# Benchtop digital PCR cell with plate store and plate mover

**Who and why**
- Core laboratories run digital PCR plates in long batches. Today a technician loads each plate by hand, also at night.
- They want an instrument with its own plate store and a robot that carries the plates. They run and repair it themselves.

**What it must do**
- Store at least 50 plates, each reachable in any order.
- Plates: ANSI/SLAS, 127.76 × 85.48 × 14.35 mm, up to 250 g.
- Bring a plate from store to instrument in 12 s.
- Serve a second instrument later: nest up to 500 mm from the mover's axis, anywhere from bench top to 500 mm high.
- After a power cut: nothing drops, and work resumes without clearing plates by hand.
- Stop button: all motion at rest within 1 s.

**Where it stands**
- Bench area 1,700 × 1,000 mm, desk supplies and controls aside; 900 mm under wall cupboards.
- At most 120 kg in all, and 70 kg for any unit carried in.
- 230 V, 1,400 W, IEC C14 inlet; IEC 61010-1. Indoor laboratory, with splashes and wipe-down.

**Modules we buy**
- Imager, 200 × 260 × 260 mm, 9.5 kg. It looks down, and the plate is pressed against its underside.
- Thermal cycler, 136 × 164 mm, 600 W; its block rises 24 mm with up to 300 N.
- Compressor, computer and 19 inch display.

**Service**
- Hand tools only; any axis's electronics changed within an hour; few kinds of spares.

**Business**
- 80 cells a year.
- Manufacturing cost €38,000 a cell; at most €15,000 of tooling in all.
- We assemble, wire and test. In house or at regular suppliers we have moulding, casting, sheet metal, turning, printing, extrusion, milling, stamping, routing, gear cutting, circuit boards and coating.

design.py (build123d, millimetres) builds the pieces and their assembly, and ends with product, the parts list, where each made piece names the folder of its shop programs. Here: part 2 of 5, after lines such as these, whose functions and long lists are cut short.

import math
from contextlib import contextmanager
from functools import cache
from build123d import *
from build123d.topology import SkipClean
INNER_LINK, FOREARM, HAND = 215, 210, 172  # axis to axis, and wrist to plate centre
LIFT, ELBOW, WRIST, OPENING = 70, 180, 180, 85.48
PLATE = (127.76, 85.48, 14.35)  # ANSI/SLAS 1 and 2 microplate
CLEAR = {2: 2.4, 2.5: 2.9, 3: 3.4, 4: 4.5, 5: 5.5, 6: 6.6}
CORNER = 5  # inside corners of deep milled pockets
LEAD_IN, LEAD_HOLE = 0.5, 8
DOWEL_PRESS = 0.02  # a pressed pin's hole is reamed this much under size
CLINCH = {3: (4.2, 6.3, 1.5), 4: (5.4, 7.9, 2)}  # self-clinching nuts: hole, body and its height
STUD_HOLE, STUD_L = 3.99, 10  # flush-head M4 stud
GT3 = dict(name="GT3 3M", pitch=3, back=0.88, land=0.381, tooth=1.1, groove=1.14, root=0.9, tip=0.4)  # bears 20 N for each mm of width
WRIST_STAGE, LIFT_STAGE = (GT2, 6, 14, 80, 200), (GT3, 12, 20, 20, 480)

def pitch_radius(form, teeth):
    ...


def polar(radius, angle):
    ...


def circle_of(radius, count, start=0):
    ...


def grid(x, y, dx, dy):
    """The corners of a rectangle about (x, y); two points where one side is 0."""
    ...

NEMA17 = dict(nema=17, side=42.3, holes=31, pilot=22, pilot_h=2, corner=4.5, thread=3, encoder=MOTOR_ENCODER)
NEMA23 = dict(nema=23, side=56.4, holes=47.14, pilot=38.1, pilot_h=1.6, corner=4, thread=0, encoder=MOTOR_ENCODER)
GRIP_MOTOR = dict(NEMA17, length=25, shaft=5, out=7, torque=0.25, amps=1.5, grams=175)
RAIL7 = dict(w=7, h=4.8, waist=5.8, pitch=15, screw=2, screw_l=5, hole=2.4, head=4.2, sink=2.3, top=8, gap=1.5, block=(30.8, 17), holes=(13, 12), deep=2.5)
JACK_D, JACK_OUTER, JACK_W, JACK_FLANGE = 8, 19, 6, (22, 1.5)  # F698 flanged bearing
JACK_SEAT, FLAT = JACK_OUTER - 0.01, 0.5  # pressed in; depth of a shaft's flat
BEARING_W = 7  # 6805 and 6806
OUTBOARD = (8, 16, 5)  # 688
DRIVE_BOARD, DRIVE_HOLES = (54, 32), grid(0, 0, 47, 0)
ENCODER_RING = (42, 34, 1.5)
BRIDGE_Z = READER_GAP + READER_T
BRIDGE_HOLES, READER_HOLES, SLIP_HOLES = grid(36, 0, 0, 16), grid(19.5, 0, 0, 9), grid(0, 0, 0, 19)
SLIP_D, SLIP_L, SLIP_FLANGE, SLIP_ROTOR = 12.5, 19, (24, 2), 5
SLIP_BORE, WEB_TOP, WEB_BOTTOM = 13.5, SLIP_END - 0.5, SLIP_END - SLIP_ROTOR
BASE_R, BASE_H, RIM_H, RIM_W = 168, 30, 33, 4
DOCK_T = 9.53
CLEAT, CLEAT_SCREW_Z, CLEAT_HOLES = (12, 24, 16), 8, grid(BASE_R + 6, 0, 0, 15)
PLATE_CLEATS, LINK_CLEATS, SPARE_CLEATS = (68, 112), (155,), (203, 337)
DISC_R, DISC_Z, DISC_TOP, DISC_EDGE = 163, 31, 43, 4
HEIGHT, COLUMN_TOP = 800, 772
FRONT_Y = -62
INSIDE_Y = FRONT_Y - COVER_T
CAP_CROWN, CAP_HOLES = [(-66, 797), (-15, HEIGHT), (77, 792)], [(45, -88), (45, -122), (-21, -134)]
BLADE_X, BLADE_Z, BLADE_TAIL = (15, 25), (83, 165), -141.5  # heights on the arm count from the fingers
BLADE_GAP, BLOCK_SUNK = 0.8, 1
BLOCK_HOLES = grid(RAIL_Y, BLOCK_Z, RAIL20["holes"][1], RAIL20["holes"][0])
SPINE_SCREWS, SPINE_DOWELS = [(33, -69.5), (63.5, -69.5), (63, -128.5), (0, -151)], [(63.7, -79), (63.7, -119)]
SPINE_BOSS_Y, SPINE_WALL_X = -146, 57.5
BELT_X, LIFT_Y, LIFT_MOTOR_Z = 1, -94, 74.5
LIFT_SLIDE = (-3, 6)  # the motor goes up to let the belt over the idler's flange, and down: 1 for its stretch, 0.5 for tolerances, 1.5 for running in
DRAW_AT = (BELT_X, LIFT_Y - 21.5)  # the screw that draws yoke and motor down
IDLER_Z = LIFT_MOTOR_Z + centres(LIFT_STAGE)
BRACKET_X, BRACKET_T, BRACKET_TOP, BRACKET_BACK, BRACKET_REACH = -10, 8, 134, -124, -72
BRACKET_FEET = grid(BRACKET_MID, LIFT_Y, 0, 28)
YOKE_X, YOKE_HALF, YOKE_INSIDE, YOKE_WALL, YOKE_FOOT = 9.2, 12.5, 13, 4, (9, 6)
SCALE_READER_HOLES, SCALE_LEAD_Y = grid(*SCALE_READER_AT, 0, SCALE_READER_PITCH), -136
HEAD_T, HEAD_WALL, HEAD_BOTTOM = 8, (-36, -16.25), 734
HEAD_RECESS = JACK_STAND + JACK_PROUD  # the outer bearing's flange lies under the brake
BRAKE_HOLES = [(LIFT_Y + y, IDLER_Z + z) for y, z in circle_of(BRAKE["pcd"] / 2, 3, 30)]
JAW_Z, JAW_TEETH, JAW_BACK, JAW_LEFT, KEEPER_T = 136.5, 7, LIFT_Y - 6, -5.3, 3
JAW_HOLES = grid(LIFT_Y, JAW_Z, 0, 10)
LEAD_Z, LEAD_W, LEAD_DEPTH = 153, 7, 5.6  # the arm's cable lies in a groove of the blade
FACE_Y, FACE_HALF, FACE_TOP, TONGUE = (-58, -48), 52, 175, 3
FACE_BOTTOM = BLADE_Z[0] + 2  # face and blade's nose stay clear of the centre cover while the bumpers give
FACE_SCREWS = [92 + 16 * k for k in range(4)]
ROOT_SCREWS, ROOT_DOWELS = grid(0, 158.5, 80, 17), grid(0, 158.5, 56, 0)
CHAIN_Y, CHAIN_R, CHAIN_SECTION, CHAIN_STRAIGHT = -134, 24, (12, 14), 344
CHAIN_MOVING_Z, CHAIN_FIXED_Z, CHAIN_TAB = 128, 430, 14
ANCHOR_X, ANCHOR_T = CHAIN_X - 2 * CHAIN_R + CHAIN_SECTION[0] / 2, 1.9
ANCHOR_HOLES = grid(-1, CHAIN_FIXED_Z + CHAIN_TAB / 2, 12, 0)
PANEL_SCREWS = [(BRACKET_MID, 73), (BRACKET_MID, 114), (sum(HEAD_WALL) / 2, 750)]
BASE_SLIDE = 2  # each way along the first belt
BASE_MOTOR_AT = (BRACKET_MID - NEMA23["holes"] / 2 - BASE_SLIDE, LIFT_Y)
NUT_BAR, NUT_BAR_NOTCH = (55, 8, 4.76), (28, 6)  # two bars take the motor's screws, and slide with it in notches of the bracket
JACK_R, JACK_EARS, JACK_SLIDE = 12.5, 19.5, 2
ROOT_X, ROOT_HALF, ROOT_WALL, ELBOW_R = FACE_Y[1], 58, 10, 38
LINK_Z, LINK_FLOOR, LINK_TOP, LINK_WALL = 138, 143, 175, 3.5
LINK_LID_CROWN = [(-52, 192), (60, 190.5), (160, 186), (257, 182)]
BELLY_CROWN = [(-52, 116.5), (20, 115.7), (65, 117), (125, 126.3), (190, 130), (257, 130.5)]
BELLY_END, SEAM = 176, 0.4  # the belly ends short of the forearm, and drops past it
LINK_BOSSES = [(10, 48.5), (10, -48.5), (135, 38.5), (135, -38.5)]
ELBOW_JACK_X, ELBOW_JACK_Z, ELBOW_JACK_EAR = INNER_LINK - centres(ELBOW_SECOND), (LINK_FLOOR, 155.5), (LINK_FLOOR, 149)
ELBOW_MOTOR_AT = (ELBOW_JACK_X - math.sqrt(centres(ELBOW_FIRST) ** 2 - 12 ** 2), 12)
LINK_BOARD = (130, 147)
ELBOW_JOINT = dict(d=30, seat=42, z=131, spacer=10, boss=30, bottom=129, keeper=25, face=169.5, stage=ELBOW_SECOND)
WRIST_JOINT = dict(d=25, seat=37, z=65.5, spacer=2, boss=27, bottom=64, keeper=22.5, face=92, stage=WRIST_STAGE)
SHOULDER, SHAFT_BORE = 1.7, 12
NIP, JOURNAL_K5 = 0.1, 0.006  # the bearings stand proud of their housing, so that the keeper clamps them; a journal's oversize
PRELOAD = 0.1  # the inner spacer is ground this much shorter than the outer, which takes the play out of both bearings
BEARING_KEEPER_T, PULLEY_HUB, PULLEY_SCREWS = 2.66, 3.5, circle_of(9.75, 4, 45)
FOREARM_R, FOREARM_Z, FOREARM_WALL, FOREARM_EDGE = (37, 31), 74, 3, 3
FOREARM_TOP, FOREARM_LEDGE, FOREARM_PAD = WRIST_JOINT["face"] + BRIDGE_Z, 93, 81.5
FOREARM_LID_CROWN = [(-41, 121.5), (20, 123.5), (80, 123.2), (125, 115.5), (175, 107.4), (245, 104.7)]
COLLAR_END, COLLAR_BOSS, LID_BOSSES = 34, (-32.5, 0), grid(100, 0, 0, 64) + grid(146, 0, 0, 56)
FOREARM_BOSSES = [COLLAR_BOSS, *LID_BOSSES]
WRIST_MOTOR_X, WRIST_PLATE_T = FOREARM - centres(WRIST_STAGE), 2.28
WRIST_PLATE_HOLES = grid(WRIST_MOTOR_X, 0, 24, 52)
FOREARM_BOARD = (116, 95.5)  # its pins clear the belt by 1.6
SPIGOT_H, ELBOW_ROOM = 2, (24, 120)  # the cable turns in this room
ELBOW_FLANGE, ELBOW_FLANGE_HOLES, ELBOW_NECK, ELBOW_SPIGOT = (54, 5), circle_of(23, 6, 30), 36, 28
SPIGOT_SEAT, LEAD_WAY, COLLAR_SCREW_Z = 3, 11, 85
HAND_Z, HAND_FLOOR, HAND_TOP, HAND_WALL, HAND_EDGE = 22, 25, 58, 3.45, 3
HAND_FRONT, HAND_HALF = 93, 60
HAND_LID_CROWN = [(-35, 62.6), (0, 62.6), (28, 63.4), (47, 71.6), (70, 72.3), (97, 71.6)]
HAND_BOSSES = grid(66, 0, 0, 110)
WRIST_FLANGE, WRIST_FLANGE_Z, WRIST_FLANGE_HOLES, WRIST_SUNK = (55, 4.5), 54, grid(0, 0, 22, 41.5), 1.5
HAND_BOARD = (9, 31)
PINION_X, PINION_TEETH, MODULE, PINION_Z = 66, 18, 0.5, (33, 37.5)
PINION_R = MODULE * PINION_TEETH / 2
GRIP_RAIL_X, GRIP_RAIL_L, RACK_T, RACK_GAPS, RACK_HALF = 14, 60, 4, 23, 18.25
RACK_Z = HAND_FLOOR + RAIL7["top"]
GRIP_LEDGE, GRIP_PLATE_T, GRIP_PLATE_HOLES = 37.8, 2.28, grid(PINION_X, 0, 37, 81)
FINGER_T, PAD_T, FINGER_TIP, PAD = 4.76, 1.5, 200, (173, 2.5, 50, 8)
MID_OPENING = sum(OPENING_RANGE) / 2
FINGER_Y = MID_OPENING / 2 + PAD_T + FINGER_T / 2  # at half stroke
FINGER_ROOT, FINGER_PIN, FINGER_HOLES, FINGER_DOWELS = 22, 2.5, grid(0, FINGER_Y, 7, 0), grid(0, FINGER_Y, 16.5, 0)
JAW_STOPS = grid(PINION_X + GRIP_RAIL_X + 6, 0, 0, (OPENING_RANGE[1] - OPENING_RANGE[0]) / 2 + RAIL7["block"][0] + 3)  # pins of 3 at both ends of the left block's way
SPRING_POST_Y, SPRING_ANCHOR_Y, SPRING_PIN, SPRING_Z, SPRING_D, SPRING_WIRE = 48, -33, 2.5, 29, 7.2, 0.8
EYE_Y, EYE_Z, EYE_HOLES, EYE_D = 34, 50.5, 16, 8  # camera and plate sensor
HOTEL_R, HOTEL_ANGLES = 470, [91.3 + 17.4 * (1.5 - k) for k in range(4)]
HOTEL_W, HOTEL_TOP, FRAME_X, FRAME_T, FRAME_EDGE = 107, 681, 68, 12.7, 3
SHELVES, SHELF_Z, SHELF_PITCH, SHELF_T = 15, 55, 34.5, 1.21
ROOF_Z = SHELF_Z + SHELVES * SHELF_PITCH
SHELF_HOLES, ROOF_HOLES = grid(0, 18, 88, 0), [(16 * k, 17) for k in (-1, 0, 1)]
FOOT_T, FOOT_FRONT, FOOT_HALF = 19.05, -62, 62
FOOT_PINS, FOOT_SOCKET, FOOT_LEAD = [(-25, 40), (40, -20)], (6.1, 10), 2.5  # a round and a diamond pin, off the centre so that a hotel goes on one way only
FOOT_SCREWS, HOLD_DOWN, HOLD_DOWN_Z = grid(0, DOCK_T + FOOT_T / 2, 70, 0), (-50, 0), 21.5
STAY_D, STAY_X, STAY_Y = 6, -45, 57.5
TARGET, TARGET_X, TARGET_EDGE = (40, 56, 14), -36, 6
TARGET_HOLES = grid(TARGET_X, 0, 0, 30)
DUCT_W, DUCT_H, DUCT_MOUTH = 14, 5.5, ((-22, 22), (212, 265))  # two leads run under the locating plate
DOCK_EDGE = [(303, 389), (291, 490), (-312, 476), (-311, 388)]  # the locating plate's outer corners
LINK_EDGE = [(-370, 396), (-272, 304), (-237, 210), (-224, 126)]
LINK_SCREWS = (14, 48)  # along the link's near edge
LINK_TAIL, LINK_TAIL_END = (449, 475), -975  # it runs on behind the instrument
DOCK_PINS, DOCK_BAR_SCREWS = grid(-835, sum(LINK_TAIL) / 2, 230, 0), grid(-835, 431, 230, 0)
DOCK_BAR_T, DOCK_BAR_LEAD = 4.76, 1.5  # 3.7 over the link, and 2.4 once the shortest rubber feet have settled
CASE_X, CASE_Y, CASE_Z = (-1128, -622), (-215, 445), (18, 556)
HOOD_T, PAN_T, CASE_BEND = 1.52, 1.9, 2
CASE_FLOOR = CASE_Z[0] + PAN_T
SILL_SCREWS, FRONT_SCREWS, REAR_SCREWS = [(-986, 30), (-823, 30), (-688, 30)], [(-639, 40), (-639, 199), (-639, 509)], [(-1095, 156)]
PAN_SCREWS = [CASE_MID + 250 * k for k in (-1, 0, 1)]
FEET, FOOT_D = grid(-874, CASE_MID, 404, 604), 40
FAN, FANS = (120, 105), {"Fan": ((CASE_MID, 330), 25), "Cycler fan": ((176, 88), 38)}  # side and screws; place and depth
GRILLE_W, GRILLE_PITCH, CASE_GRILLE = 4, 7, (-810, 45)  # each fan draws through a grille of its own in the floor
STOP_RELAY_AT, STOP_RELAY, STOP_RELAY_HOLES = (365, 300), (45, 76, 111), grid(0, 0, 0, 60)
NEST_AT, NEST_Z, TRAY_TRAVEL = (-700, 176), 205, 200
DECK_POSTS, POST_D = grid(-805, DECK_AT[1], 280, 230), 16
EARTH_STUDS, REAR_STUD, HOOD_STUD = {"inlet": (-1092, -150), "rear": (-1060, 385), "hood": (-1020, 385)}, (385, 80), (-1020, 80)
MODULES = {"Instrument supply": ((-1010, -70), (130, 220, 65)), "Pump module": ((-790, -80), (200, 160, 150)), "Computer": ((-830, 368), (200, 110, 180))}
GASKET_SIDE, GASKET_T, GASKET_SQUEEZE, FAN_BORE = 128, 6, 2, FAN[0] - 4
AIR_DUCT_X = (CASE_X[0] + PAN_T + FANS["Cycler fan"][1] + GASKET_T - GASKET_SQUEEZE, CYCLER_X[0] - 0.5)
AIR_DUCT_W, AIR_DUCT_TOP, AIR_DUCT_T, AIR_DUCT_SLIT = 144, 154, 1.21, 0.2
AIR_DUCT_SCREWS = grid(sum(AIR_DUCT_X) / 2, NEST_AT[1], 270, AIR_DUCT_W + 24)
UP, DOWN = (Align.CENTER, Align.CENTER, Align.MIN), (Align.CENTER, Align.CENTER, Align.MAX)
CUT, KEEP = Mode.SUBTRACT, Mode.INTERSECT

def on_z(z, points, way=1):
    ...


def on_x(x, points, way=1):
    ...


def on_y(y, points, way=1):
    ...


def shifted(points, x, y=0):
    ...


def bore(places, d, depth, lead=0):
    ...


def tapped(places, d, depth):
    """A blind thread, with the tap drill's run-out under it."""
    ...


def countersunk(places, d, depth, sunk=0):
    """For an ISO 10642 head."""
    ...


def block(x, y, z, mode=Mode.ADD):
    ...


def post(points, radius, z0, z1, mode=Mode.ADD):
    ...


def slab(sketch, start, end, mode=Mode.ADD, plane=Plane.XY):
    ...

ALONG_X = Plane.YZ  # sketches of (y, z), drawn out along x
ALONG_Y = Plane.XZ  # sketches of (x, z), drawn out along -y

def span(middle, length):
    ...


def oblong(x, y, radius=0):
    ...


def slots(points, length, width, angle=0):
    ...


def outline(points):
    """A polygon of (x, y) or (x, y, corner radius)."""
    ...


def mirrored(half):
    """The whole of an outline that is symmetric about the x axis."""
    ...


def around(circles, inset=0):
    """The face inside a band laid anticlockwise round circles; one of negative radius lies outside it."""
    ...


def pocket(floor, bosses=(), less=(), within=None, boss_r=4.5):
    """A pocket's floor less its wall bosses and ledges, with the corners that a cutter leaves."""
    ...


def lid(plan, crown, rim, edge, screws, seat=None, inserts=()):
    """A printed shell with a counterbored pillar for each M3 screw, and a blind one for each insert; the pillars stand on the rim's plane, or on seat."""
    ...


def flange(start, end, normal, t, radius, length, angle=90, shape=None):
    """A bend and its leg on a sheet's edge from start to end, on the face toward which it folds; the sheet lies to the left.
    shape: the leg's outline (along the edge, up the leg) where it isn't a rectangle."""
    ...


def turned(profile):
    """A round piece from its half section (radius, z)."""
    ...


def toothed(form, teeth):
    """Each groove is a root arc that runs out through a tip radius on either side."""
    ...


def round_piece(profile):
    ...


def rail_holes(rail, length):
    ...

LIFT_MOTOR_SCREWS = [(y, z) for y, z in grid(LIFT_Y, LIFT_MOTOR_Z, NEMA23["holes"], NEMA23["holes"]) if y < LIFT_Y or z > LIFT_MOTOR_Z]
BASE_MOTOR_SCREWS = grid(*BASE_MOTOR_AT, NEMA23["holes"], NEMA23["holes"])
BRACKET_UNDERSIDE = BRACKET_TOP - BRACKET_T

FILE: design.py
def make_motor_bracket():
    upright, across = (BRACKET_X - BRACKET_T, BRACKET_X), (BRACKET_BACK, INSIDE_Y)
    with BuildPart() as bracket:
        block(upright, across, (DISC_TOP, BRACKET_TOP))
        block((BRACKET_REACH, BRACKET_X), across, (BRACKET_UNDERSIDE, BRACKET_TOP))
        for points, width in (([(LIFT_Y, LIFT_MOTOR_Z)], NEMA23["pilot"] + 0.2), (LIFT_MOTOR_SCREWS, CLEAR[4])):
            slab(slots(shifted(points, 0, sum(LIFT_SLIDE) / 2), width + LIFT_SLIDE[1] - LIFT_SLIDE[0], width, 90), *upright, CUT, ALONG_X)
        for points, width in (([BASE_MOTOR_AT], NEMA23["pilot"] + 0.2), (BASE_MOTOR_SCREWS, CLEAR[4])):
            slab(slots(points, width + 2 * BASE_SLIDE, width), BRACKET_UNDERSIDE, BRACKET_TOP, CUT)
        slab(slots([(y, BRACKET_UNDERSIDE - NUT_BAR_NOTCH[1] / 2) for y in across], *NUT_BAR_NOTCH), *upright, CUT, ALONG_X)
        tapped(on_z(DISC_TOP, BRACKET_FEET, -1), 4, 10.5)
        tapped(on_y(INSIDE_Y, PANEL_SCREWS[:2]), 3, 6)
    return bracket.part


def make_nut_bar():
    with BuildPart() as bar:
        slab(oblong(span(0, NUT_BAR[0]), span(0, NUT_BAR[1]), 2), -NUT_BAR[2], 0)
        bore(on_z(0, grid(0, 0, NEMA23["holes"], 0)), 4, NUT_BAR[2])
    return bar.part


YOKE_TOP, YOKE_BACK = YOKE_X + OUTBOARD[2], LIFT_Y - (NEMA23["holes"] + YOKE_FOOT[0]) / 2


def make_lift_yoke():
    """Carries the far end of the lift motor's shaft, so that the belt pulls between two bearings. Its feet take the motor's screws, and a screw through its rear wall draws both down."""
    with BuildPart() as yoke:
        for y, z in grid(LIFT_Y, LIFT_MOTOR_Z, NEMA23["holes"], 0):
            slab(oblong(span(y, YOKE_FOOT[0]), span(z, NEMA23["holes"] + YOKE_FOOT[0]), 3), BRACKET_X, BRACKET_X + YOKE_FOOT[1], plane=ALONG_X)
        block((BRACKET_X, BRACKET_X + YOKE_FOOT[1]), span(LIFT_Y, NEMA23["holes"]), span(LIFT_MOTOR_Z, 2 * YOKE_HALF))
        fillet([edge for edge in yoke.edges().filter_by(Axis.X) if abs(abs(edge.center().Z - LIFT_MOTOR_Z) - YOKE_HALF) < 0.01], CORNER)
        block((BRACKET_X, YOKE_TOP), (YOKE_BACK, LIFT_Y + YOKE_INSIDE + YOKE_WALL), span(LIFT_MOTOR_Z, 2 * YOKE_HALF))
        block((BRACKET_X, YOKE_X), span(LIFT_Y, 2 * YOKE_INSIDE), span(LIFT_MOTOR_Z, 60), CUT)
        bore(on_x(YOKE_TOP, [(LIFT_Y, LIFT_MOTOR_Z)]), OUTBOARD[1] - 0.01, OUTBOARD[2], 0.3)
        bore(on_x(BRACKET_X + YOKE_FOOT[1], LIFT_MOTOR_SCREWS), 4, YOKE_FOOT[1])
        bore(on_z(LIFT_MOTOR_Z + YOKE_HALF, [DRAW_AT]), CLEAR[5], 2 * YOKE_HALF)
    return yoke.part


def make_column_head():
    top, window = COLUMN_TOP + HEAD_T, span(LIFT_Y, 28)
    with BuildPart() as head:
        slab(outline([(HEAD_WALL[0], INSIDE_Y), (HEAD_WALL[0], -143, 4), (50, -143, 8), (69.3, -135, 3), (69.3, INSIDE_Y, 4)]), COLUMN_TOP, top)
        block(HEAD_WALL, (-122, INSIDE_Y), (HEAD_BOTTOM, COLUMN_TOP))
        slab(oblong((HEAD_WALL[1], BLADE_X[0] + 1.5), window, 3.5), COLUMN_TOP, top, CUT)
        seat = [(LIFT_Y, IDLER_Z)]
        bore(on_x(HEAD_WALL[0], seat, -1), JACK_SEAT, HEAD_WALL[1] - HEAD_WALL[0])
        bore(on_x(HEAD_WALL[0], seat, -1), JACK_FLANGE[0] + 1, HEAD_RECESS)
        tapped(on_x(HEAD_WALL[0], BRAKE_HOLES, -1), 3, 9)
        bore(on_z(top, SPINE_SCREWS[:3]), CLEAR[5], HEAD_T)
        bore(on_z(top, CAP_HOLES), 3, HEAD_T)
        tapped(on_y(INSIDE_Y, PANEL_SCREWS[2:]), 3, 6)
    return head.part


CHAIN_FIXED_HOLES = grid(CHAIN_Y, CHAIN_FIXED_Z + CHAIN_TAB / 2, 8, 0)
CHAIN_MOVING_HOLES = grid(CHAIN_Y, CHAIN_MOVING_Z + CHAIN_TAB / 2, 8, 0)


def make_chain_anchor():
    root, face, heights = ANCHOR_X + 2 * ANCHOR_T, SPINE_BOSS_Y + ANCHOR_T, (CHAIN_FIXED_Z, CHAIN_FIXED_Z + CHAIN_TAB)
    with BuildPart() as anchor:
        block((root, 10), (SPINE_BOSS_Y, face), heights)
        flange((root, face, heights[0]), (root, face, heights[1]), (0, 1, 0), ANCHOR_T, ANCHOR_T, 18)
        bore(on_y(face, ANCHOR_HOLES), CLEAR[3], ANCHOR_T)
        bore(on_x(ANCHOR_X, CHAIN_FIXED_HOLES, -1), CLINCH[3][0], ANCHOR_T)
    return anchor.part


# ---- Carriage, in the turntable's frame with heights from the fingers
BLADE_MID = sum(BLADE_X) / 2
FACE_HOLES = [(BLADE_MID, z) for z in FACE_SCREWS]
LEAD_AT = (BLADE_X[0] + LEAD_DEPTH / 2, LEAD_Z)


def make_carriage_blade():
    nose = FACE_Y[0] + TONGUE
    with BuildPart() as blade:
        underside = [(-123, BLADE_Z[0], 3), (FRONT_Y - 10, BLADE_Z[0], 3), (FRONT_Y - 2, FACE_BOTTOM, 8), (nose, FACE_BOTTOM)]
        slab(outline([(nose, BLADE_Z[1]), (BLADE_TAIL, BLADE_Z[1], 3), (BLADE_TAIL, 122, 3), *underside]), *BLADE_X, plane=ALONG_X)
        block((BLADE_X[0], BLADE_X[0] + LEAD_DEPTH), (-200, 0), span(LEAD_Z, LEAD_W), CUT)
        countersunk(on_x(BLADE_X[0], BLOCK_HOLES, -1), 5, 10, BLOCK_SUNK)
        countersunk(on_x(BLADE_X[0], SCALE_READER_HOLES, -1), 3, 10)
        bore(on_x(BLADE_X[0], [(SCALE_LEAD_Y, LEAD_Z)], -1), 5.5, 10)  # the reader's lead comes through to the chain
        bore(on_x(BLADE_X[0], JAW_HOLES, -1), 4, 10)
        bore(on_x(BLADE_X[0], CHAIN_MOVING_HOLES, -1), 3, 10)
        tapped(on_y(nose, FACE_HOLES), 5, 14)
    return blade.part


def make_carriage_face():
    with BuildPart() as face:
        plan = [(FACE_HALF, FACE_TOP, 3), (-FACE_HALF, FACE_TOP, 3), (-FACE_HALF, 118, 20), (-20, FACE_BOTTOM, 10), (40, FACE_BOTTOM, 6), (FACE_HALF, 118, 20)]
        slab(outline(plan), -FACE_Y[1], -FACE_Y[0], plane=ALONG_Y)
        block(span(BLADE_MID, BLADE_X[1] - BLADE_X[0] + 0.06), (FACE_Y[0], FACE_Y[0] + TONGUE), (0, 200), CUT)
        countersunk(on_y(FACE_Y[1], FACE_HOLES), 5, 10)
        bore(on_y(FACE_Y[1], [LEAD_AT]), LEAD_HOLE, 10)
        bore(on_y(FACE_Y[1], ROOT_SCREWS), 5, 10)
        bore(on_y(FACE_Y[1], ROOT_DOWELS), 4 - DOWEL_PRESS, 10)
    return face.part


STRAND_Y = LIFT_Y + pitch_radius(GT3, LIFT_STAGE[2])  # the belt's front run, which the carriage grips
JAW_SPAN, JAW_GROOVE = span(JAW_Z, JAW_TEETH * GT3["pitch"]), 2
JAW_GROOVES = [(STRAND_Y - GT3["land"] - GT3["groove"] + JAW_GROOVE / 2, JAW_SPAN[0] + GT3["pitch"] * (k + 0.5)) for k in range(JAW_TEETH)]


def make_belt_jaw():
    with BuildPart() as jaw:
        block((JAW_LEFT, BLADE_X[0]), (JAW_BACK, STRAND_Y - GT3["land"]), JAW_SPAN)
        bore(on_x(JAW_LEFT, JAW_GROOVES, -1), JAW_GROOVE, 30)
        bore(on_x(JAW_LEFT, JAW_HOLES, -1), CLEAR[4], 30)
    return jaw.part


def make_belt_keeper():
    back = STRAND_Y + GT3["back"]
    with BuildPart() as keeper:
        block((JAW_LEFT - KEEPER_T, JAW_LEFT), (JAW_BACK, back), JAW_SPAN)
        block((JAW_LEFT - KEEPER_T, BLADE_X[0] - 0.5), (back, back + KEEPER_T), JAW_SPAN)
        countersunk(on_x(JAW_LEFT - KEEPER_T, JAW_HOLES, -1), 4, KEEPER_T)
    return keeper.part


# ---- Elbow and wrist: the same hollow joint in two sizes, about the origin
def housing_top(joint):
    return joint["z"] + 2 * BEARING_W + joint["spacer"]


def stack_top(joint):
    return housing_top(joint) + NIP


def inner_top(joint):
    return stack_top(joint) - PRELOAD


def belt_height(joint):
    return (inner_top(joint) + PULLEY_HUB + joint["face"]) / 2


def keeper_holes(joint):
    return circle_of(joint["keeper"], 4, 45)


def joint_housing(joint, x):
    """The bridge's pillar, and one bore with a lip that both outer rings stand on."""
    top, bridge = housing_top(joint), joint["face"] + BRIDGE_Z
    slab(slots([(x - BRIDGE_HOLES[0][0], 0)], 25, 9, 90), top, bridge)
    tapped(on_z(bridge, [(x - a, b) for a, b in BRIDGE_HOLES]), 3, 6)
    bore(on_z(top, [(x, 0)]), joint["seat"], top - joint["z"], LEAD_IN)
    bore(on_z(top, [(x, 0)]), joint["seat"] - 3.5, 50)
    tapped(on_z(top, shifted(keeper_holes(joint), x)), 3, 6.5)


def spacer_profile(joint, outer):
    radii = (joint["seat"] / 2 - 1.9, joint["seat"] / 2 - 0.05) if outer else (joint["d"] / 2 + 0.05, joint["d"] / 2 + 1.9)
    length = joint["spacer"] + NIP - PRELOAD * (not outer)
    return [(radii[0], 0), (radii[1], 0), (radii[1], length), (radii[0], length)]


def make_elbow_inner_spacer():
    return round_piece(spacer_profile(ELBOW_JOINT, False))


def make_elbow_outer_spacer():
    return round_piece(spacer_profile(ELBOW_JOINT, True))


def make_wrist_inner_spacer():
    return round_piece(spacer_profile(WRIST_JOINT, False))


def make_wrist_outer_spacer():
    return round_piece(spacer_profile(WRIST_JOINT, True))


def bearing_keeper(joint):
    with BuildPart() as keeper:
        post([(0, 0)], joint["keeper"] + 5, 0, BEARING_KEEPER_T)
        bore(on_z(BEARING_KEEPER_T, [(0, 0)]), joint["seat"] - 3.5, BEARING_KEEPER_T)
        countersunk(on_z(BEARING_KEEPER_T, keeper_holes(joint)), 3, BEARING_KEEPER_T)
    return keeper.part


def make_elbow_keeper():
    return bearing_keeper(ELBOW_JOINT)


def make_wrist_keeper():
    return bearing_keeper(WRIST_JOINT)


PULLEY_WELL, PULLEY_SOCKET = (28, 3.5), 3


def joint_pulley(joint):
    """Its socket centres on the shaft's end, and its hub presses the inner rings together."""
    low, face, stage = inner_top(joint), joint["face"], joint["stage"]
    with BuildPart() as pulley:
        slab(toothed(stage[0], stage[3]), low + PULLEY_HUB, face)
        post([(0, 0)], joint["d"] / 2 + 1.9, low, low + PULLEY_HUB)
        bore(on_z(low, [(0, 0)], -1), joint["d"] + 0.03, PULLEY_SOCKET)
        bore(on_z(face, [(0, 0)]), ENCODER_RING[0] + 0.1, ENCODER_RING[2])
        bore(on_z(face, [(0, 0)]), *PULLEY_WELL)
        bore(on_z(face, [(0, 0)]), SLIP_BORE, 30)
        bore(on_z(face, PULLEY_SCREWS), CLEAR[3], 30)
    return pulley.part


def make_elbow_pulley():
    return joint_pulley(ELBOW_JOINT)


def make_wrist_pulley():
    return joint_pulley(WRIST_JOINT)


def shaft_top(joint):
    """It ends short of the socket's floor, so that the pulley's screws draw on the inner rings."""
    return inner_top(joint) + PULLEY_SOCKET - 0.3


def shaft_end(joint):
    """The half section from the shoulder up over the journal, and down through the slip ring's seat."""
    r, top, face = (joint["d"] + JOURNAL_K5) / 2, shaft_top(joint), joint["face"]
    return [(r + SHOULDER, joint["z"]), (r, joint["z"]), (r, top - LEAD_IN), (r - LEAD_IN, top), (SLIP_BORE / 2, top), (SLIP_BORE / 2, face + WEB_TOP),
            (SLIP_ROTOR / 2 + 0.05, face + WEB_TOP), (SLIP_ROTOR / 2 + 0.05, face + WEB_BOTTOM), (SHAFT_BORE / 2, face + WEB_BOTTOM)]


ELBOW_FLANGE_TOP, WRIST_FLANGE_TOP = FOREARM_PAD + ELBOW_FLANGE[1], WRIST_FLANGE_Z + WRIST_FLANGE[1]
ELBOW_SHAFT_PROFILE = shaft_end(ELBOW_JOINT) + [
    (SHAFT_BORE / 2, ELBOW_ROOM[1]), (ELBOW_ROOM[0] / 2, ELBOW_ROOM[1]), (ELBOW_ROOM[0] / 2, FOREARM_PAD - SPIGOT_H),
    (ELBOW_SPIGOT / 2 - LEAD_IN, FOREARM_PAD - SPIGOT_H), (ELBOW_SPIGOT / 2 - 0.01, FOREARM_PAD - SPIGOT_H + LEAD_IN), (ELBOW_SPIGOT / 2 - 0.01, FOREARM_PAD),
    (ELBOW_FLANGE[0] / 2, FOREARM_PAD), (ELBOW_FLANGE[0] / 2, ELBOW_FLANGE_TOP), (ELBOW_NECK / 2, ELBOW_FLANGE_TOP),
    (ELBOW_NECK / 2, ELBOW_JOINT["bottom"]), (ELBOW_JOINT["d"] / 2 + SHOULDER, ELBOW_JOINT["bottom"])]
WRIST_SHAFT_PROFILE = shaft_end(WRIST_JOINT) + [
    (SHAFT_BORE / 2, WRIST_FLANGE_Z), (WRIST_FLANGE[0] / 2 - LEAD_IN, WRIST_FLANGE_Z), (WRIST_FLANGE[0] / 2, WRIST_FLANGE_Z + LEAD_IN),
    (WRIST_FLANGE[0] / 2, WRIST_FLANGE_TOP), (WRIST_JOINT["d"] / 2 + SHOULDER, WRIST_FLANGE_TOP)]


def make_elbow_shaft():
    with BuildPart() as shaft:
        turned(ELBOW_SHAFT_PROFILE)
        tapped(on_z(shaft_top(ELBOW_JOINT), PULLEY_SCREWS), 3, 6)
        bore(on_z(ELBOW_FLANGE_TOP, ELBOW_FLANGE_HOLES), 3, ELBOW_FLANGE[1])
    return shaft.part


def make_wrist_shaft():
    with BuildPart() as shaft:
        turned(WRIST_SHAFT_PROFILE)
        tapped(on_z(shaft_top(WRIST_JOINT), PULLEY_SCREWS), 3, 6)
        bore(on_z(WRIST_FLANGE_TOP, WRIST_FLANGE_HOLES), 3, WRIST_FLANGE[1])
    return shaft.part


# ---- Inner link
ELBOW_MOTOR_SCREWS = grid(*ELBOW_MOTOR_AT, NEMA17["holes"], NEMA17["holes"])
ELBOW_JACK_SCREWS = grid(ELBOW_JACK_X, 0, 2 * JACK_EARS, 0)


def link_plan(inset=0):
    return around([(ROOT_X + 9, ROOT_HALF - 9, 9), (ROOT_X + 9, 9 - ROOT_HALF, 9), (INNER_LINK, 0, ELBOW_R)], inset)


def make_inner_link():
    deck, inside = housing_top(ELBOW_JOINT), ROOT_X + ROOT_WALL
    with BuildPart() as link:
        slab(link_plan(), LINK_Z, LINK_TOP)
        post([(INNER_LINK, 0)], ELBOW_JOINT["boss"], ELBOW_JOINT["bottom"], LINK_Z)
        for floor, reach in ((deck, 300), (LINK_FLOOR, INNER_LINK - 48)):
            slab(pocket(link_plan(LINK_WALL), LINK_BOSSES, within=oblong((inside, reach), (-99, 99))), floor, LINK_TOP, CUT)
        joint_housing(ELBOW_JOINT, INNER_LINK)
        board = shifted(DRIVE_HOLES, LINK_BOARD[0])
        post(board, 3.5, LINK_FLOOR, LINK_BOARD[1])
        bore(on_z(LINK_BOARD[1], board), 3, 20)
        slab(slots([ELBOW_MOTOR_AT], NEMA17["pilot"] + 0.2 + 2 * JACK_SLIDE, NEMA17["pilot"] + 0.2), LINK_Z, LINK_FLOOR, CUT)
        slab(slots(ELBOW_MOTOR_SCREWS, CLEAR[3] + 2 * JACK_SLIDE, CLEAR[3]), LINK_Z, LINK_FLOOR, CUT)
        bore(on_z(LINK_FLOOR, [(ELBOW_JACK_X, 0)]), JACK_FLANGE[0] + 2 * JACK_SLIDE + 1, 20)
        bore(on_z(LINK_FLOOR, ELBOW_JACK_SCREWS), 4, 20)
        tapped(on_z(LINK_TOP, LINK_BOSSES) + on_z(LINK_Z, LINK_BOSSES, -1), 3, 7)
        bore(on_x(ROOT_X, ROOT_SCREWS, -1), CLEAR[5], ROOT_WALL)
        bore(on_x(ROOT_X, ROOT_DOWELS, -1), 4.02, ROOT_WALL)
        bore(on_x(ROOT_X, [(-LEAD_AT[0], LEAD_Z)], -1), LEAD_HOLE, ROOT_WALL)
    return link.part


def make_link_lid():
    return lid(link_plan, LINK_LID_CROWN, LINK_TOP, 6, LINK_BOSSES)


def link_underside(x):
    with BuildPart() as shell:
        add(lid(link_plan, BELLY_CROWN, LINK_Z, 6, LINK_BOSSES))
        post([(INNER_LINK, 0)], ELBOW_JOINT["boss"] + 0.5, 100, LINK_Z, CUT)
        block(x, (-99, 99), (100, 200), KEEP)
    return shell.part


def make_link_belly():
    return link_underside((-99, BELLY_END))


def make_link_skirt():
    return link_underside((BELLY_END + SEAM, 300))


# ---- Forearm
WRIST_MOTOR_SCREWS = grid(WRIST_MOTOR_X, 0, NEMA17["holes"], NEMA17["holes"])


def forearm_plan(inset=0):
    """Its flanks swell a little between the two ends."""
    flank = lambda side: (FOREARM / 2 - 12, -side * (900 - 36.4), 900)
    return around([(0, 0, FOREARM_R[0]), flank(-1), (FOREARM, 0, FOREARM_R[1]), flank(1)], inset)


def make_forearm():
    floor, inside = FOREARM_Z + FOREARM_WALL, forearm_plan(FOREARM_WALL)
    ledges = [oblong(span(WRIST_MOTOR_X, 36), side, 3) for side in ((22, 60), (-60, -22))]
    with BuildPart() as arm:
        slab(forearm_plan(), FOREARM_Z, FOREARM_TOP)
        fillet(arm.edges().group_by(Axis.Z)[0], FOREARM_EDGE)
        post([(FOREARM, 0)], WRIST_JOINT["boss"], WRIST_JOINT["bottom"], FOREARM_Z)
        slab(pocket(inside, FOREARM_BOSSES), FOREARM_LEDGE, FOREARM_TOP, CUT)
        slab(pocket(inside, FOREARM_BOSSES, ledges), FOREARM_PAD, FOREARM_TOP, CUT)
        slab(pocket(oblong((38, FOREARM - 48), (-20, 20))), floor, FOREARM_TOP, CUT)
        joint_housing(WRIST_JOINT, FOREARM)
        board = shifted(DRIVE_HOLES, FOREARM_BOARD[0])
        post(board, 3.5, floor, FOREARM_BOARD[1])
        tapped(on_z(FOREARM_BOARD[1], board) + on_z(FOREARM_LEDGE, WRIST_PLATE_HOLES), 3, 6)
        tapped(on_z(FOREARM_TOP, LID_BOSSES), 3, 7)
        bore(on_z(FOREARM_PAD, [(0, 0)]), ELBOW_SPIGOT, SPIGOT_SEAT, LEAD_IN)
        slab(oblong((4, 50), span(0, LEAD_WAY), CORNER), floor, FOREARM_PAD, CUT)  # the bus lead leaves under the shaft's flange
        countersunk(on_z(FOREARM_Z, ELBOW_FLANGE_HOLES, -1), 3, 20)  # the forearm comes off from below, and the shaft stays in its bearings
        bore(on_z(FOREARM_Z, [COLLAR_BOSS], -1), 6.2, COLLAR_SCREW_Z - FOREARM_Z)
        bore(on_z(FOREARM_TOP, [COLLAR_BOSS]), CLEAR[3], 30)
    return arm.part


def forearm_cover(x):
    with BuildPart() as cover:
        add(lid(forearm_plan, FOREARM_LID_CROWN, FOREARM_TOP, 6.5, LID_BOSSES, inserts=[COLLAR_BOSS]))
        post([(0, 0)], ELBOW_NECK / 2 + 0.5, FOREARM_TOP, 150, CUT)
        block(x, (-99, 99), (50, 150), KEEP)
    return cover.part


def make_elbow_collar():
    return forearm_cover((-99, COLLAR_END))


def make_forearm_lid():
    """It comes off the stretched arm, and opens the wrist's motor, belt and board."""
    return forearm_cover((COLLAR_END + SEAM, 300))


def make_wrist_motor_plate():
    with BuildPart() as plate:
        slab(oblong(span(WRIST_MOTOR_X, 42), span(0, 61), 4), 0, WRIST_PLATE_T)
        bore(on_z(WRIST_PLATE_T, [(WRIST_MOTOR_X, 0)]), NEMA17["pilot"] + 0.3, 5)
        bore(on_z(WRIST_PLATE_T, WRIST_MOTOR_SCREWS), CLEAR[3], 5)
        slab(slots(WRIST_PLATE_HOLES, CLEAR[3] + 3, CLEAR[3]), 0, 5, CUT)
    return plate.part


# ---- Gripper
GRIP_MOTOR_SCREWS = grid(PINION_X, 0, NEMA17["holes"], NEMA17["holes"])
GRIP_RAIL_SCREWS = [(PINION_X + side * GRIP_RAIL_X, y) for side in (-1, 1) for y in rail_holes(RAIL7, GRIP_RAIL_L)]
RACK_HOLES = grid(GRIP_RAIL_X, 0, RAIL7["holes"][1], RAIL7["holes"][0])

def hand_plan(inset=0):
    half = [(12, -HAND_HALF, -25), (56, 12 - HAND_HALF, 12), (HAND_FRONT - 10, 10 - HAND_HALF, 10)]
    return around([(0, 0, FOREARM_R[1]), *half, *[(x, -y, r) for x, y, r in reversed(half)]], inset)


def make_gripper_body():
    inside, lane = hand_plan(HAND_WALL), span(PINION_X, 27)
    corners = [oblong((-99, 20), side, 3) for side in ((17.2, 99), (-99, -17.2))] + [oblong((-99, -20), (-99, 99))]
    with BuildPart() as body:
        slab(hand_plan(), HAND_Z, HAND_TOP)
        fillet(body.edges().group_by(Axis.Z)[0], HAND_EDGE)
        slab(pocket(inside, HAND_BOSSES), WRIST_FLANGE_Z, HAND_TOP, CUT)  # the wrist flange centres in its round end
        slab(pocket(inside, HAND_BOSSES, corners), GRIP_LEDGE, HAND_TOP, CUT)
        front = HAND_FRONT - HAND_WALL
        slab(outline(mirrored([(-20, 17.2, CORNER), (42, 17.2, 3), (42, 35, CORNER), (front, 35, CORNER)])), HAND_BOARD[1], HAND_TOP, CUT)
        slab(oblong((42, front), (-35, 35), CORNER), HAND_FLOOR, HAND_TOP, CUT)
        slab(oblong((-10, 28), (-17.2, 17.2), CORNER), HAND_FLOOR, HAND_TOP, CUT)
        block(lane, (-40, 40), (HAND_FLOOR, GRIP_LEDGE), CUT)
        for side in ((37, 99), (-99, -37)):
            slab(oblong(lane, side, CORNER), HAND_Z, GRIP_LEDGE, CUT)  # the fingers travel in these notches
            block(lane, side, (HAND_FLOOR, GRIP_LEDGE), CUT)
        tapped(on_z(HAND_TOP, HAND_BOSSES) + on_z(GRIP_LEDGE, GRIP_PLATE_HOLES), 3, 7)
        countersunk(on_z(HAND_Z, WRIST_FLANGE_HOLES, -1), 3, WRIST_FLANGE_Z - HAND_Z, WRIST_SUNK)  # the gripper comes off from below
        bore(on_z(HAND_BOARD[1], shifted(DRIVE_HOLES, HAND_BOARD[0])), 3, 10)
        bore(on_z(HAND_FLOOR, GRIP_RAIL_SCREWS), 2, 10)
        bore(on_z(HAND_FLOOR, JAW_STOPS), 3 - DOWEL_PRESS, 10)
        bore(on_z(HAND_FLOOR, [(PINION_X, SPRING_ANCHOR_Y)]), SPRING_PIN - DOWEL_PRESS, 10)
        for y in (EYE_Y, -EYE_Y):
            bore(on_x(HAND_FRONT, [(y, EYE_Z)]), EYE_D + 0.5, HAND_WALL)
            countersunk(on_x(HAND_FRONT, grid(y, EYE_Z, EYE_HOLES, 0)), 2, HAND_WALL)
    return body.part


def make_gripper_lid():
    with BuildPart() as cover:
        add(lid(hand_plan, HAND_LID_CROWN, HAND_TOP, 3.5, HAND_BOSSES))
        post([(0, 0)], WRIST_JOINT["d"] / 2 + 2.2, HAND_TOP, 80, CUT)
    return cover.part


def make_grip_motor_plate():
    with BuildPart() as plate:
        slab(oblong(span(PINION_X, 45), span(0, 90), 3), 0, GRIP_PLATE_T)
        bore(on_z(GRIP_PLATE_T, [(PINION_X, 0)]), NEMA17["pilot"] + 0.3, 5)
        countersunk(on_z(0, GRIP_MOTOR_SCREWS, -1), 3, 5)
        countersunk(on_z(GRIP_PLATE_T, GRIP_PLATE_HOLES), 3, 5)
    return plate.part


BACKLASH = 0.04
RACK_SPAN = RACK_GAPS * math.pi * MODULE / 2
RACK_SEAT, RACK_NECK = span(FINGER_Y, 7.2), PINION_R + 1.25 * MODULE + 0.5
RACK_OUTLINE = [(PINION_R - MODULE, -RACK_HALF), (22.5, -RACK_HALF, 2), (22.5, RACK_HALF, 2), (12.5, RACK_HALF, 3), (12.5, RACK_SEAT[1], 1),
                (-FINGER_ROOT / 2, RACK_SEAT[1], 1), (-FINGER_ROOT / 2, RACK_SEAT[0], 1), (-3, RACK_SEAT[0], 1.5), (-3, SPRING_POST_Y - 2.5, 1),
                (RACK_NECK, SPRING_POST_Y - 2.5, 1.5), (RACK_NECK, RACK_HALF), (PINION_R - MODULE, RACK_HALF)]


def make_rack():
    """About the pinion's axis, at half stroke."""
    half = lambda depth: math.pi * MODULE / 4 + BACKLASH / 2 - depth * math.tan(math.radians(20))
    with BuildPart() as rack:
        slab(outline(RACK_OUTLINE), 0, RACK_T)
        with BuildSketch():
            with GridLocations(0, math.pi * MODULE, 1, RACK_GAPS):
                add(outline(mirrored([(PINION_R + depth, half(depth)) for depth in (-1.2 * MODULE, 1.25 * MODULE)])))
        extrude(amount=RACK_T, mode=CUT)
        countersunk(on_z(RACK_T, RACK_HOLES), 2, RACK_T)
        countersunk(on_z(RACK_T, FINGER_HOLES), 2.5, RACK_T)
        bore(on_z(RACK_T, FINGER_DOWELS), FINGER_PIN - DOWEL_PRESS, RACK_T)
        bore(on_z(RACK_T, [(0, SPRING_POST_Y)]), SPRING_PIN - DOWEL_PRESS, RACK_T)
    return rack.part


def pinion_bore():
    """It slides over the flat of the motor's shaft, with retaining compound."""
    r = GRIP_MOTOR["shaft"] / 2 + 0.02
    with BuildSketch() as sketch:
        Circle(r)
        add(oblong((r - FLAT, 9), (-9, 9)), mode=CUT)
    return sketch.sketch


def make_pinion():
    base, root, tip = PINION_R * math.cos(math.radians(20)), PINION_R - 1.25 * MODULE, PINION_R + MODULE
    involute = lambda r: math.tan(math.acos(base / r)) - math.acos(base / r)
    half = lambda r: math.degrees((math.pi * MODULE / 2 - BACKLASH) / (2 * PINION_R) + involute(PINION_R) - involute(max(r, base)))
    radii = [root, base, PINION_R, (PINION_R + tip) / 2, tip]
    flanks = [(r, -half(r)) for r in radii] + [(r, half(r)) for r in reversed(radii)]
    with BuildPart() as pinion:
        slab(outline([polar(r, a + 360 * k / PINION_TEETH) for k in range(PINION_TEETH) for r, a in flanks]), *PINION_Z)
        slab(pinion_bore(), *PINION_Z, CUT)
    return pinion.part


def make_finger():
    """Flat, about the middle of its thickness. A round and a diamond dowel take the grip's moment, and two screws hold it on them."""
    back, front = span(PINION_X, FINGER_ROOT)
    with BuildPart() as finger:
        plan = [(back, RACK_Z), (back, 18, 8), (98, -2, 25), (FINGER_TIP, -2, 3), (FINGER_TIP, 7, 3), (103, 7, 20), (front, 19.5, 3), (front, RACK_Z)]
        slab(outline(plan), *span(0, FINGER_T), plane=ALONG_Y)
        tapped(on_z(RACK_Z, shifted(FINGER_HOLES, PINION_X, -FINGER_Y)), 2.5, 6)
        bore(on_z(RACK_Z, shifted(FINGER_DOWELS, PINION_X, -FINGER_Y)), FINGER_PIN + 0.02, 5.5)
        with Locations(*on_z(RACK_Z - 5.5, shifted(FINGER_DOWELS, PINION_X, -FINGER_Y), -1)):
            Cone(1.17, 0, 0.7, align=UP, mode=CUT)  # the drill's point
    return finger.part


def make_finger_pad():
    with BuildPart() as pad:
        slab(oblong(span(PAD[0], PAD[2]), span(PAD[1], PAD[3]), 2), *span(0, PAD_T), plane=ALONG_Y)
    return pad.part


JAW_SHIFT = (OPENING - MID_OPENING) / 2
SPRING_ENDS = (SPRING_POST_Y + JAW_SHIFT - SPRING_PIN / 2, SPRING_ANCHOR_Y + SPRING_PIN / 2)  # on the left jaw and on the body
SPRING_L = SPRING_ENDS[0] - SPRING_ENDS[1]


def make_grip_spring():
    with BuildPart() as spring:
        post([(0, 0)], SPRING_D / 2, 0, SPRING_L)
        post([(0, 0)], SPRING_D / 2 - SPRING_WIRE, 0, SPRING_L, CUT)
    return spring.part


# ---- Docking plates and hotels
def turned_by(points, angle, x=0):
    return [tuple((Rot(0, 0, angle) * Pos(x + a, b)).position)[:2] for a, b in points]


DOCK_ANGLES, DOCK_R = (52, 128, 166), 572
HOTEL_PINS = [p for angle in HOTEL_ANGLES for p in turned_by(FOOT_PINS, angle, HOTEL_R)]


def make_locating_plate():
    with BuildPart() as plate:
        with BuildSketch():
            add(outline([(0, 0), polar(BASE_R, DOCK_ANGLES[0]), (*DOCK_EDGE[0], 4), DOCK_EDGE[1], (340, 700), (-360, 700), DOCK_EDGE[2], DOCK_EDGE[3], polar(BASE_R, DOCK_ANGLES[1])]))
            Circle(DOCK_R, mode=KEEP)
            Circle(BASE_R + 0.2, mode=CUT)
        extrude(amount=DOCK_T)
        slab(oblong(*DUCT_MOUTH, 8), 0, DOCK_T, CUT)
        block(span(0, DUCT_W), (sum(DUCT_MOUTH[1]) / 2, DOCK_R), (0, DUCT_H), CUT)
        bore(on_z(DOCK_T, HOTEL_PINS), 6 - DOWEL_PRESS, DOCK_T)
        bore(on_z(DOCK_T, [p for angle in HOTEL_ANGLES for p in turned_by([HOLD_DOWN], angle, HOTEL_R)]), 6, DOCK_T)
        bore(on_z(DOCK_T, [p for angle in PLATE_CLEATS for p in turned_by(CLEAT_HOLES, angle)]), 4, DOCK_T)
    return plate.part


LINK_HEEL = polar(BASE_R - 20, DOCK_ANGLES[2])


def link_screws():
    start = Vector(*LINK_EDGE[3], DOCK_T / 2)
    along = (Vector(*LINK_HEEL, DOCK_T / 2) - start).normalized()
    return [Plane(start + along * s, along, along.cross(Vector(0, 0, 1))).location for s in LINK_SCREWS]


def make_instrument_link():
    """It steps round the instrument's far front foot, and its tail takes both shoulder screws of the dock bar."""
    near, far = LINK_TAIL
    with BuildPart() as link:
        with BuildSketch():
            beside = shifted([polar(BASE_R - 20, DOCK_ANGLES[1]), DOCK_EDGE[3]], -0.6, -0.3)
            tail = [(-598, 428, 20), (-640, far, 30), (LINK_TAIL_END, far, 8), (LINK_TAIL_END, near, 8), (-654, near, 10), (-612, 402, 30)]
            add(outline([*beside, (-323, 421, 3), *tail, (*LINK_EDGE[0], 110), (*LINK_EDGE[1], 200), (*LINK_EDGE[2], 200), (*LINK_EDGE[3], 4), LINK_HEEL]))
            Circle(BASE_R + 0.2, mode=CUT)
        extrude(amount=DOCK_T)
        bore(on_z(DOCK_T, [p for angle in LINK_CLEATS for p in turned_by(CLEAT_HOLES, angle)]), 4, DOCK_T)
        bore(on_z(DOCK_T, DOCK_PINS), 5, DOCK_T)
        tapped(link_screws(), 4, 8)
    return link.part


def dock_bar_plan():
    (left, _), (right, _) = DOCK_PINS
    return oblong((left - 14, right + 14), (DOCK_BAR_SCREWS[0][1] - 12, LINK_TAIL[1]), 8)


def make_dock_bar():
    """It is screwed under the chassis, and rides clear over the link. One shoulder screw places the instrument, and the other, in a slot, sets its angle."""
    with BuildPart() as bar:
        slab(dock_bar_plan(), CASE_Z[0] - DOCK_BAR_T, CASE_Z[0])
        chamfer(bar.edges().group_by(Axis.Z)[0], DOCK_BAR_LEAD)
        bore(on_z(CASE_Z[0], DOCK_PINS[1:]), 6.02, DOCK_BAR_T, LEAD_IN)
        slab(slots(DOCK_PINS[:1], 8, 6.1), 0, CASE_Z[0], CUT)
        bore(on_z(CASE_Z[0], DOCK_BAR_SCREWS), CLEAR[4], DOCK_BAR_T)
    return bar.part


SHELF_HEIGHTS = [SHELF_Z + SHELF_PITCH * k for k in range(SHELVES)]
FRAME_HOLES = [(y, z + level) for level in SHELF_HEIGHTS for y, z in SHELF_HOLES] + shifted(ROOF_HOLES, 0, ROOF_Z)
FOOT_TOP = DOCK_T + FOOT_T
STAY_HOLES = grid(STAY_X, 0, 0, 2 * STAY_Y)


def frame_plan():
    """Its outline and its handle, whose edges are rounded."""
    half = HOTEL_W / 2
    handle = [(-28, 602, 4), (28, 602, 4), (38, 612, 6), (40, 655, 12), (28, 671, 6), (-28, 671, 6), (-40, 655, 12), (-38, 612, 6)]
    with BuildSketch() as plan:
        add(outline([(-half, DOCK_T, 4), (half, DOCK_T, 4), (half, HOTEL_TOP, 20), (-half, HOTEL_TOP, 20)]))
        add(outline(handle), mode=CUT)
    return plan.sketch


def make_hotel_frame():
    faces = (FRAME_X, FRAME_X + FRAME_T)
    with BuildPart() as frame:
        slab(frame_plan(), *faces, plane=ALONG_X)
        fillet(frame.edges().filter_by(Axis.X, reverse=True), FRAME_EDGE)
        slab(oblong((-38, 38), (FOOT_TOP + 12, ROOF_Z - 8), 10), *faces, CUT, ALONG_X)
        tapped(on_x(faces[0], FRAME_HOLES, -1), 3, 7)
        countersunk(on_x(faces[1], FOOT_SCREWS), 5, FRAME_T)
    return frame.part


def make_hotel_foot():
    with BuildPart() as foot:
        slab(outline(mirrored([(FOOT_FRONT, FOOT_HALF - 8, 8), (STAY_X - 6, FOOT_HALF + 1, 5), (STAY_X + 6, FOOT_HALF + 1, 5), (FRAME_X, HOTEL_W / 2)])), DOCK_T, FOOT_TOP)
        bore(on_z(DOCK_T, FOOT_PINS, -1), *FOOT_SOCKET, FOOT_LEAD)
        for width, floor in ((CLEAR[6], DOCK_T), (14, HOLD_DOWN_Z)):  # a thumb screw holds its front down
            slab(slots(shifted([HOLD_DOWN], -10), 20 + width, width), floor, FOOT_TOP, CUT)
        countersunk(on_z(DOCK_T, STAY_HOLES, -1), 3, FOOT_T)
        tapped(on_x(FRAME_X, FOOT_SCREWS), 5, 15)
    return foot.part


SHELF_ROOT, SHELF_LIP, SHELF_GUIDE, SHELF_FLARE = FRAME_X - 2 * SHELF_T, 3.6, 12, 65
SHELF_STOP, SHELF_EAR = (56, 8, 75), 22  # the rear lip's width, length and angle; an ear's width


def make_shelf():
    """The plate stands on z = 0 between lips that lean outward to lead it in."""
    front, side, half, t = -PLATE[0] / 2, PLATE[1] / 2, HOTEL_W / 2, SHELF_T
    lip = [(0, 0), (112, 0), (112, SHELF_GUIDE, 2), (92, SHELF_GUIDE, 2), (88, SHELF_LIP, 2), (0, SHELF_LIP)]  # low where the fingers reach over it
    stop, ear = SHELF_STOP[0] / 2, [(0, 0), (SHELF_EAR, 0), (SHELF_EAR, 22, 3), (0, 22, 3)]
    rear = [(SHELF_ROOT, half), (SHELF_ROOT, half - SHELF_EAR), (59, half - SHELF_EAR, 1), (59, stop, 1), (-front, stop)]
    with BuildPart() as shelf:
        slab(outline(mirrored([(front, side), (58, side, 1.5), (58, half, 2), *rear])), -t, 0)
        slab(oblong((-40, 36), (-24, 24), 8), -t, 0, CUT)
        for y in (-half, half - SHELF_EAR):
            flange((SHELF_ROOT, y, 0), (SHELF_ROOT, y + SHELF_EAR, 0), (0, 0, 1), t, t, 0, shape=ear)
        flange((-front, -stop, 0), (-front, stop, 0), (0, 0, 1), t, t, *SHELF_STOP[1:])
        flange((front, 30, 0), (front, -30, 0), (0, 0, 1), t, t, SHELF_LIP, SHELF_FLARE)
        flange((-58, -side, 0), (54, -side, 0), (0, 0, 1), t, t, 0, SHELF_FLARE, lip)
        flange((54, side, 0), (-58, side, 0), (0, 0, 1), t, t, 0, SHELF_FLARE, [(112 - x, *rest) for x, *rest in lip])
        bore(on_x(FRAME_X, SHELF_HOLES), CLEAR[3], t)
    return shelf.part


def make_hotel_roof():
    with BuildPart() as roof:
        plan = [(FOOT_FRONT, FOOT_HALF - 8, 8), (STAY_X - 6, FOOT_HALF + 1, 5), (STAY_X + 6, FOOT_HALF + 1, 5), (SHELF_ROOT, HOTEL_W / 2, 2)]
        slab(outline(mirrored(plan)), -SHELF_T, 0)
        flange((SHELF_ROOT, -24, 0), (SHELF_ROOT, 24, 0), (0, 0, 1), SHELF_T, SHELF_T, 0, shape=[(0, 0), (48, 0), (48, 25, 4), (0, 25, 4)])
        bore(on_x(FRAME_X, ROOF_HOLES), CLEAR[3], SHELF_T)
        bore(on_z(0, STAY_HOLES + TARGET_HOLES), CLEAR[3], SHELF_T)
    return roof.part


def tapped_rod(d, z0, z1, thread, depth):
    with BuildPart() as rod:
        post([(0, 0)], d / 2, z0, z1)
        tapped(on_z(z1, [(0, 0)]) + on_z(z0, [(0, 0)], -1), thread, depth)
    return rod.part


def make_hotel_stay():
    return tapped_rod(STAY_D, FOOT_TOP, ROOF_Z - SHELF_T, 3, 8)


def make_teach_target():
    """The camera finds its hotel by this block."""
    with BuildPart() as target:
        slab(oblong(span(TARGET_X, TARGET[0]), span(0, TARGET[1]), 10), 0, TARGET[2])
        fillet(target.edges().group_by(Axis.Z)[-1], TARGET_EDGE)
        tapped(on_z(0, TARGET_HOLES, -1), 3, 6)
    return target.part


# ---- Instrument case
CASE_INNER_Y = (CASE_Y[0] + HOOD_T, CASE_Y[1] - HOOD_T)
PAN_INSET = PAN_T + CASE_BEND
PAN_FEET = {"front": [(CASE_X[1] - 18, y) for y in PAN_SCREWS], "rear": [(CASE_X[0] + 18, y) for y in PAN_SCREWS]}
FAN_SCREWS = [p for at, _ in FANS.values() for p in grid(*at, FAN[1], FAN[1])]
STOP_RELAY_SCREWS = shifted(STOP_RELAY_HOLES, *STOP_RELAY_AT)


def both_sides(points, inset=0):
    return on_y(CASE_Y[0] + inset, points, -1) + on_y(CASE_Y[1] - inset, points)


def module_holes(name):
    at, size = MODULES[name]
    return grid(*at, size[0] - 30, size[1] - 30)


def make_chassis():
    sides, sill = (CASE_INNER_Y[0] + PAN_INSET, CASE_INNER_Y[1] - PAN_INSET), (CASE_X[0] + 62, CASE_X[1] - 40)
    with BuildPart() as chassis:
        block(CASE_X, sides, (CASE_Z[0], CASE_FLOOR))
        flange((sill[0], sides[0], CASE_FLOOR), (sill[1], sides[0], CASE_FLOOR), (0, 0, 1), PAN_T, CASE_BEND, 16)
        flange((sill[1], sides[1], CASE_FLOOR), (sill[0], sides[1], CASE_FLOOR), (0, 0, 1), PAN_T, CASE_BEND, 16)
        slab(slots([(NEST_AT[0] - 12, NEST_AT[1] + GRILLE_PITCH * k) for k in range(-11, 12)], 105, GRILLE_W), CASE_Z[0], CASE_FLOOR, CUT)
        slab(slots([(CASE_GRILLE[0], CASE_GRILLE[1] + GRILLE_PITCH * k) for k in range(-5, 6)], 200, GRILLE_W), CASE_Z[0], CASE_FLOOR, CUT)
        bore(both_sides(SILL_SCREWS, HOOD_T), CLINCH[3][0], PAN_T)
        bore(on_z(CASE_FLOOR, FEET + DOCK_BAR_SCREWS), CLINCH[4][0], PAN_T)
        bore(on_z(CASE_FLOOR, EARTH_STUDS.values()), STUD_HOLE, PAN_T)
        bore(on_z(CASE_FLOOR, DECK_POSTS), CLEAR[5], PAN_T)
        bore(on_z(CASE_FLOOR, PAN_FEET["front"] + PAN_FEET["rear"] + AIR_DUCT_SCREWS + [p for name in MODULES for p in module_holes(name)]), CLEAR[4], PAN_T)
    return chassis.part


def make_air_duct():
    """Over the chassis floor, it leads all that the cycler's fan draws through the fins of the heat sink. Its end wall folds down between its sides, and is sealed to the fan's frame."""
    (end, front), t, y = AIR_DUCT_X, AIR_DUCT_T, NEST_AT[1]
    lap, bent = t + CASE_BEND, AIR_DUCT_W - 4 * CASE_BEND
    rear, low = end + lap, CASE_FLOOR + lap
    leg = lambda start, stop, bottom: [(start, 0), (stop, 0), (stop, AIR_DUCT_TOP - CASE_BEND - bottom), (start, AIR_DUCT_TOP - CASE_BEND - bottom)]
    with BuildPart() as duct:
        block((rear, front), span(y, AIR_DUCT_W - 2 * CASE_BEND), (AIR_DUCT_TOP, AIR_DUCT_TOP + t))
        for side, a, b, start in ((-1, front, rear, 0), (1, rear, front, -lap)):
            edge, wall = y + side * (AIR_DUCT_W / 2 - CASE_BEND), y + side * (AIR_DUCT_W / 2 + t)
            flange((a, edge, AIR_DUCT_TOP), (b, edge, AIR_DUCT_TOP), (0, 0, -1), t, CASE_BEND, 0, shape=leg(start, start + front - end, low))
            flange((b, wall, low), (a, wall, low), (0, side, 0), t, CASE_BEND, 16)
        wider = leg(*span(bent / 2, AIR_DUCT_W - 2 * AIR_DUCT_SLIT), CASE_FLOOR + AIR_DUCT_SLIT)
        flange(*[(rear, edge, AIR_DUCT_TOP) for edge in span(y, bent)], (0, 0, -1), t, CASE_BEND, 0, shape=wider)
        bore(on_x(end, [FANS["Cycler fan"][0]], -1), FAN_BORE, t)
        bore(on_z(CASE_FLOOR + t, AIR_DUCT_SCREWS), CLINCH[4][0], t)
    return duct.part


def end_panel(x, way, depth, low=28):
    """A pan that closes one end of the case; its flanges point inward, and those at the sides begin at the height low."""
    y, z, face = (CASE_INNER_Y[0] + PAN_INSET, CASE_INNER_Y[1] - PAN_INSET), (CASE_FLOOR + PAN_INSET, CASE_Z[1] - HOOD_T - PAN_INSET), x + way * PAN_T
    block((x, face), y, z)
    edges = [((y[0] + 2, z[0]), (y[1] - 2, z[0]), 24), ((y[1], low), (y[1], z[1] - 2), depth), ((y[1] - 2, z[1]), (y[0] + 2, z[1]), 24), ((y[0], z[1] - 2), (y[0], low), depth)]
    for a, b, length in edges:
        flange(*[(face, *p) for p in (a, b)[::way]], (way, 0, 0), PAN_T, CASE_BEND, length)
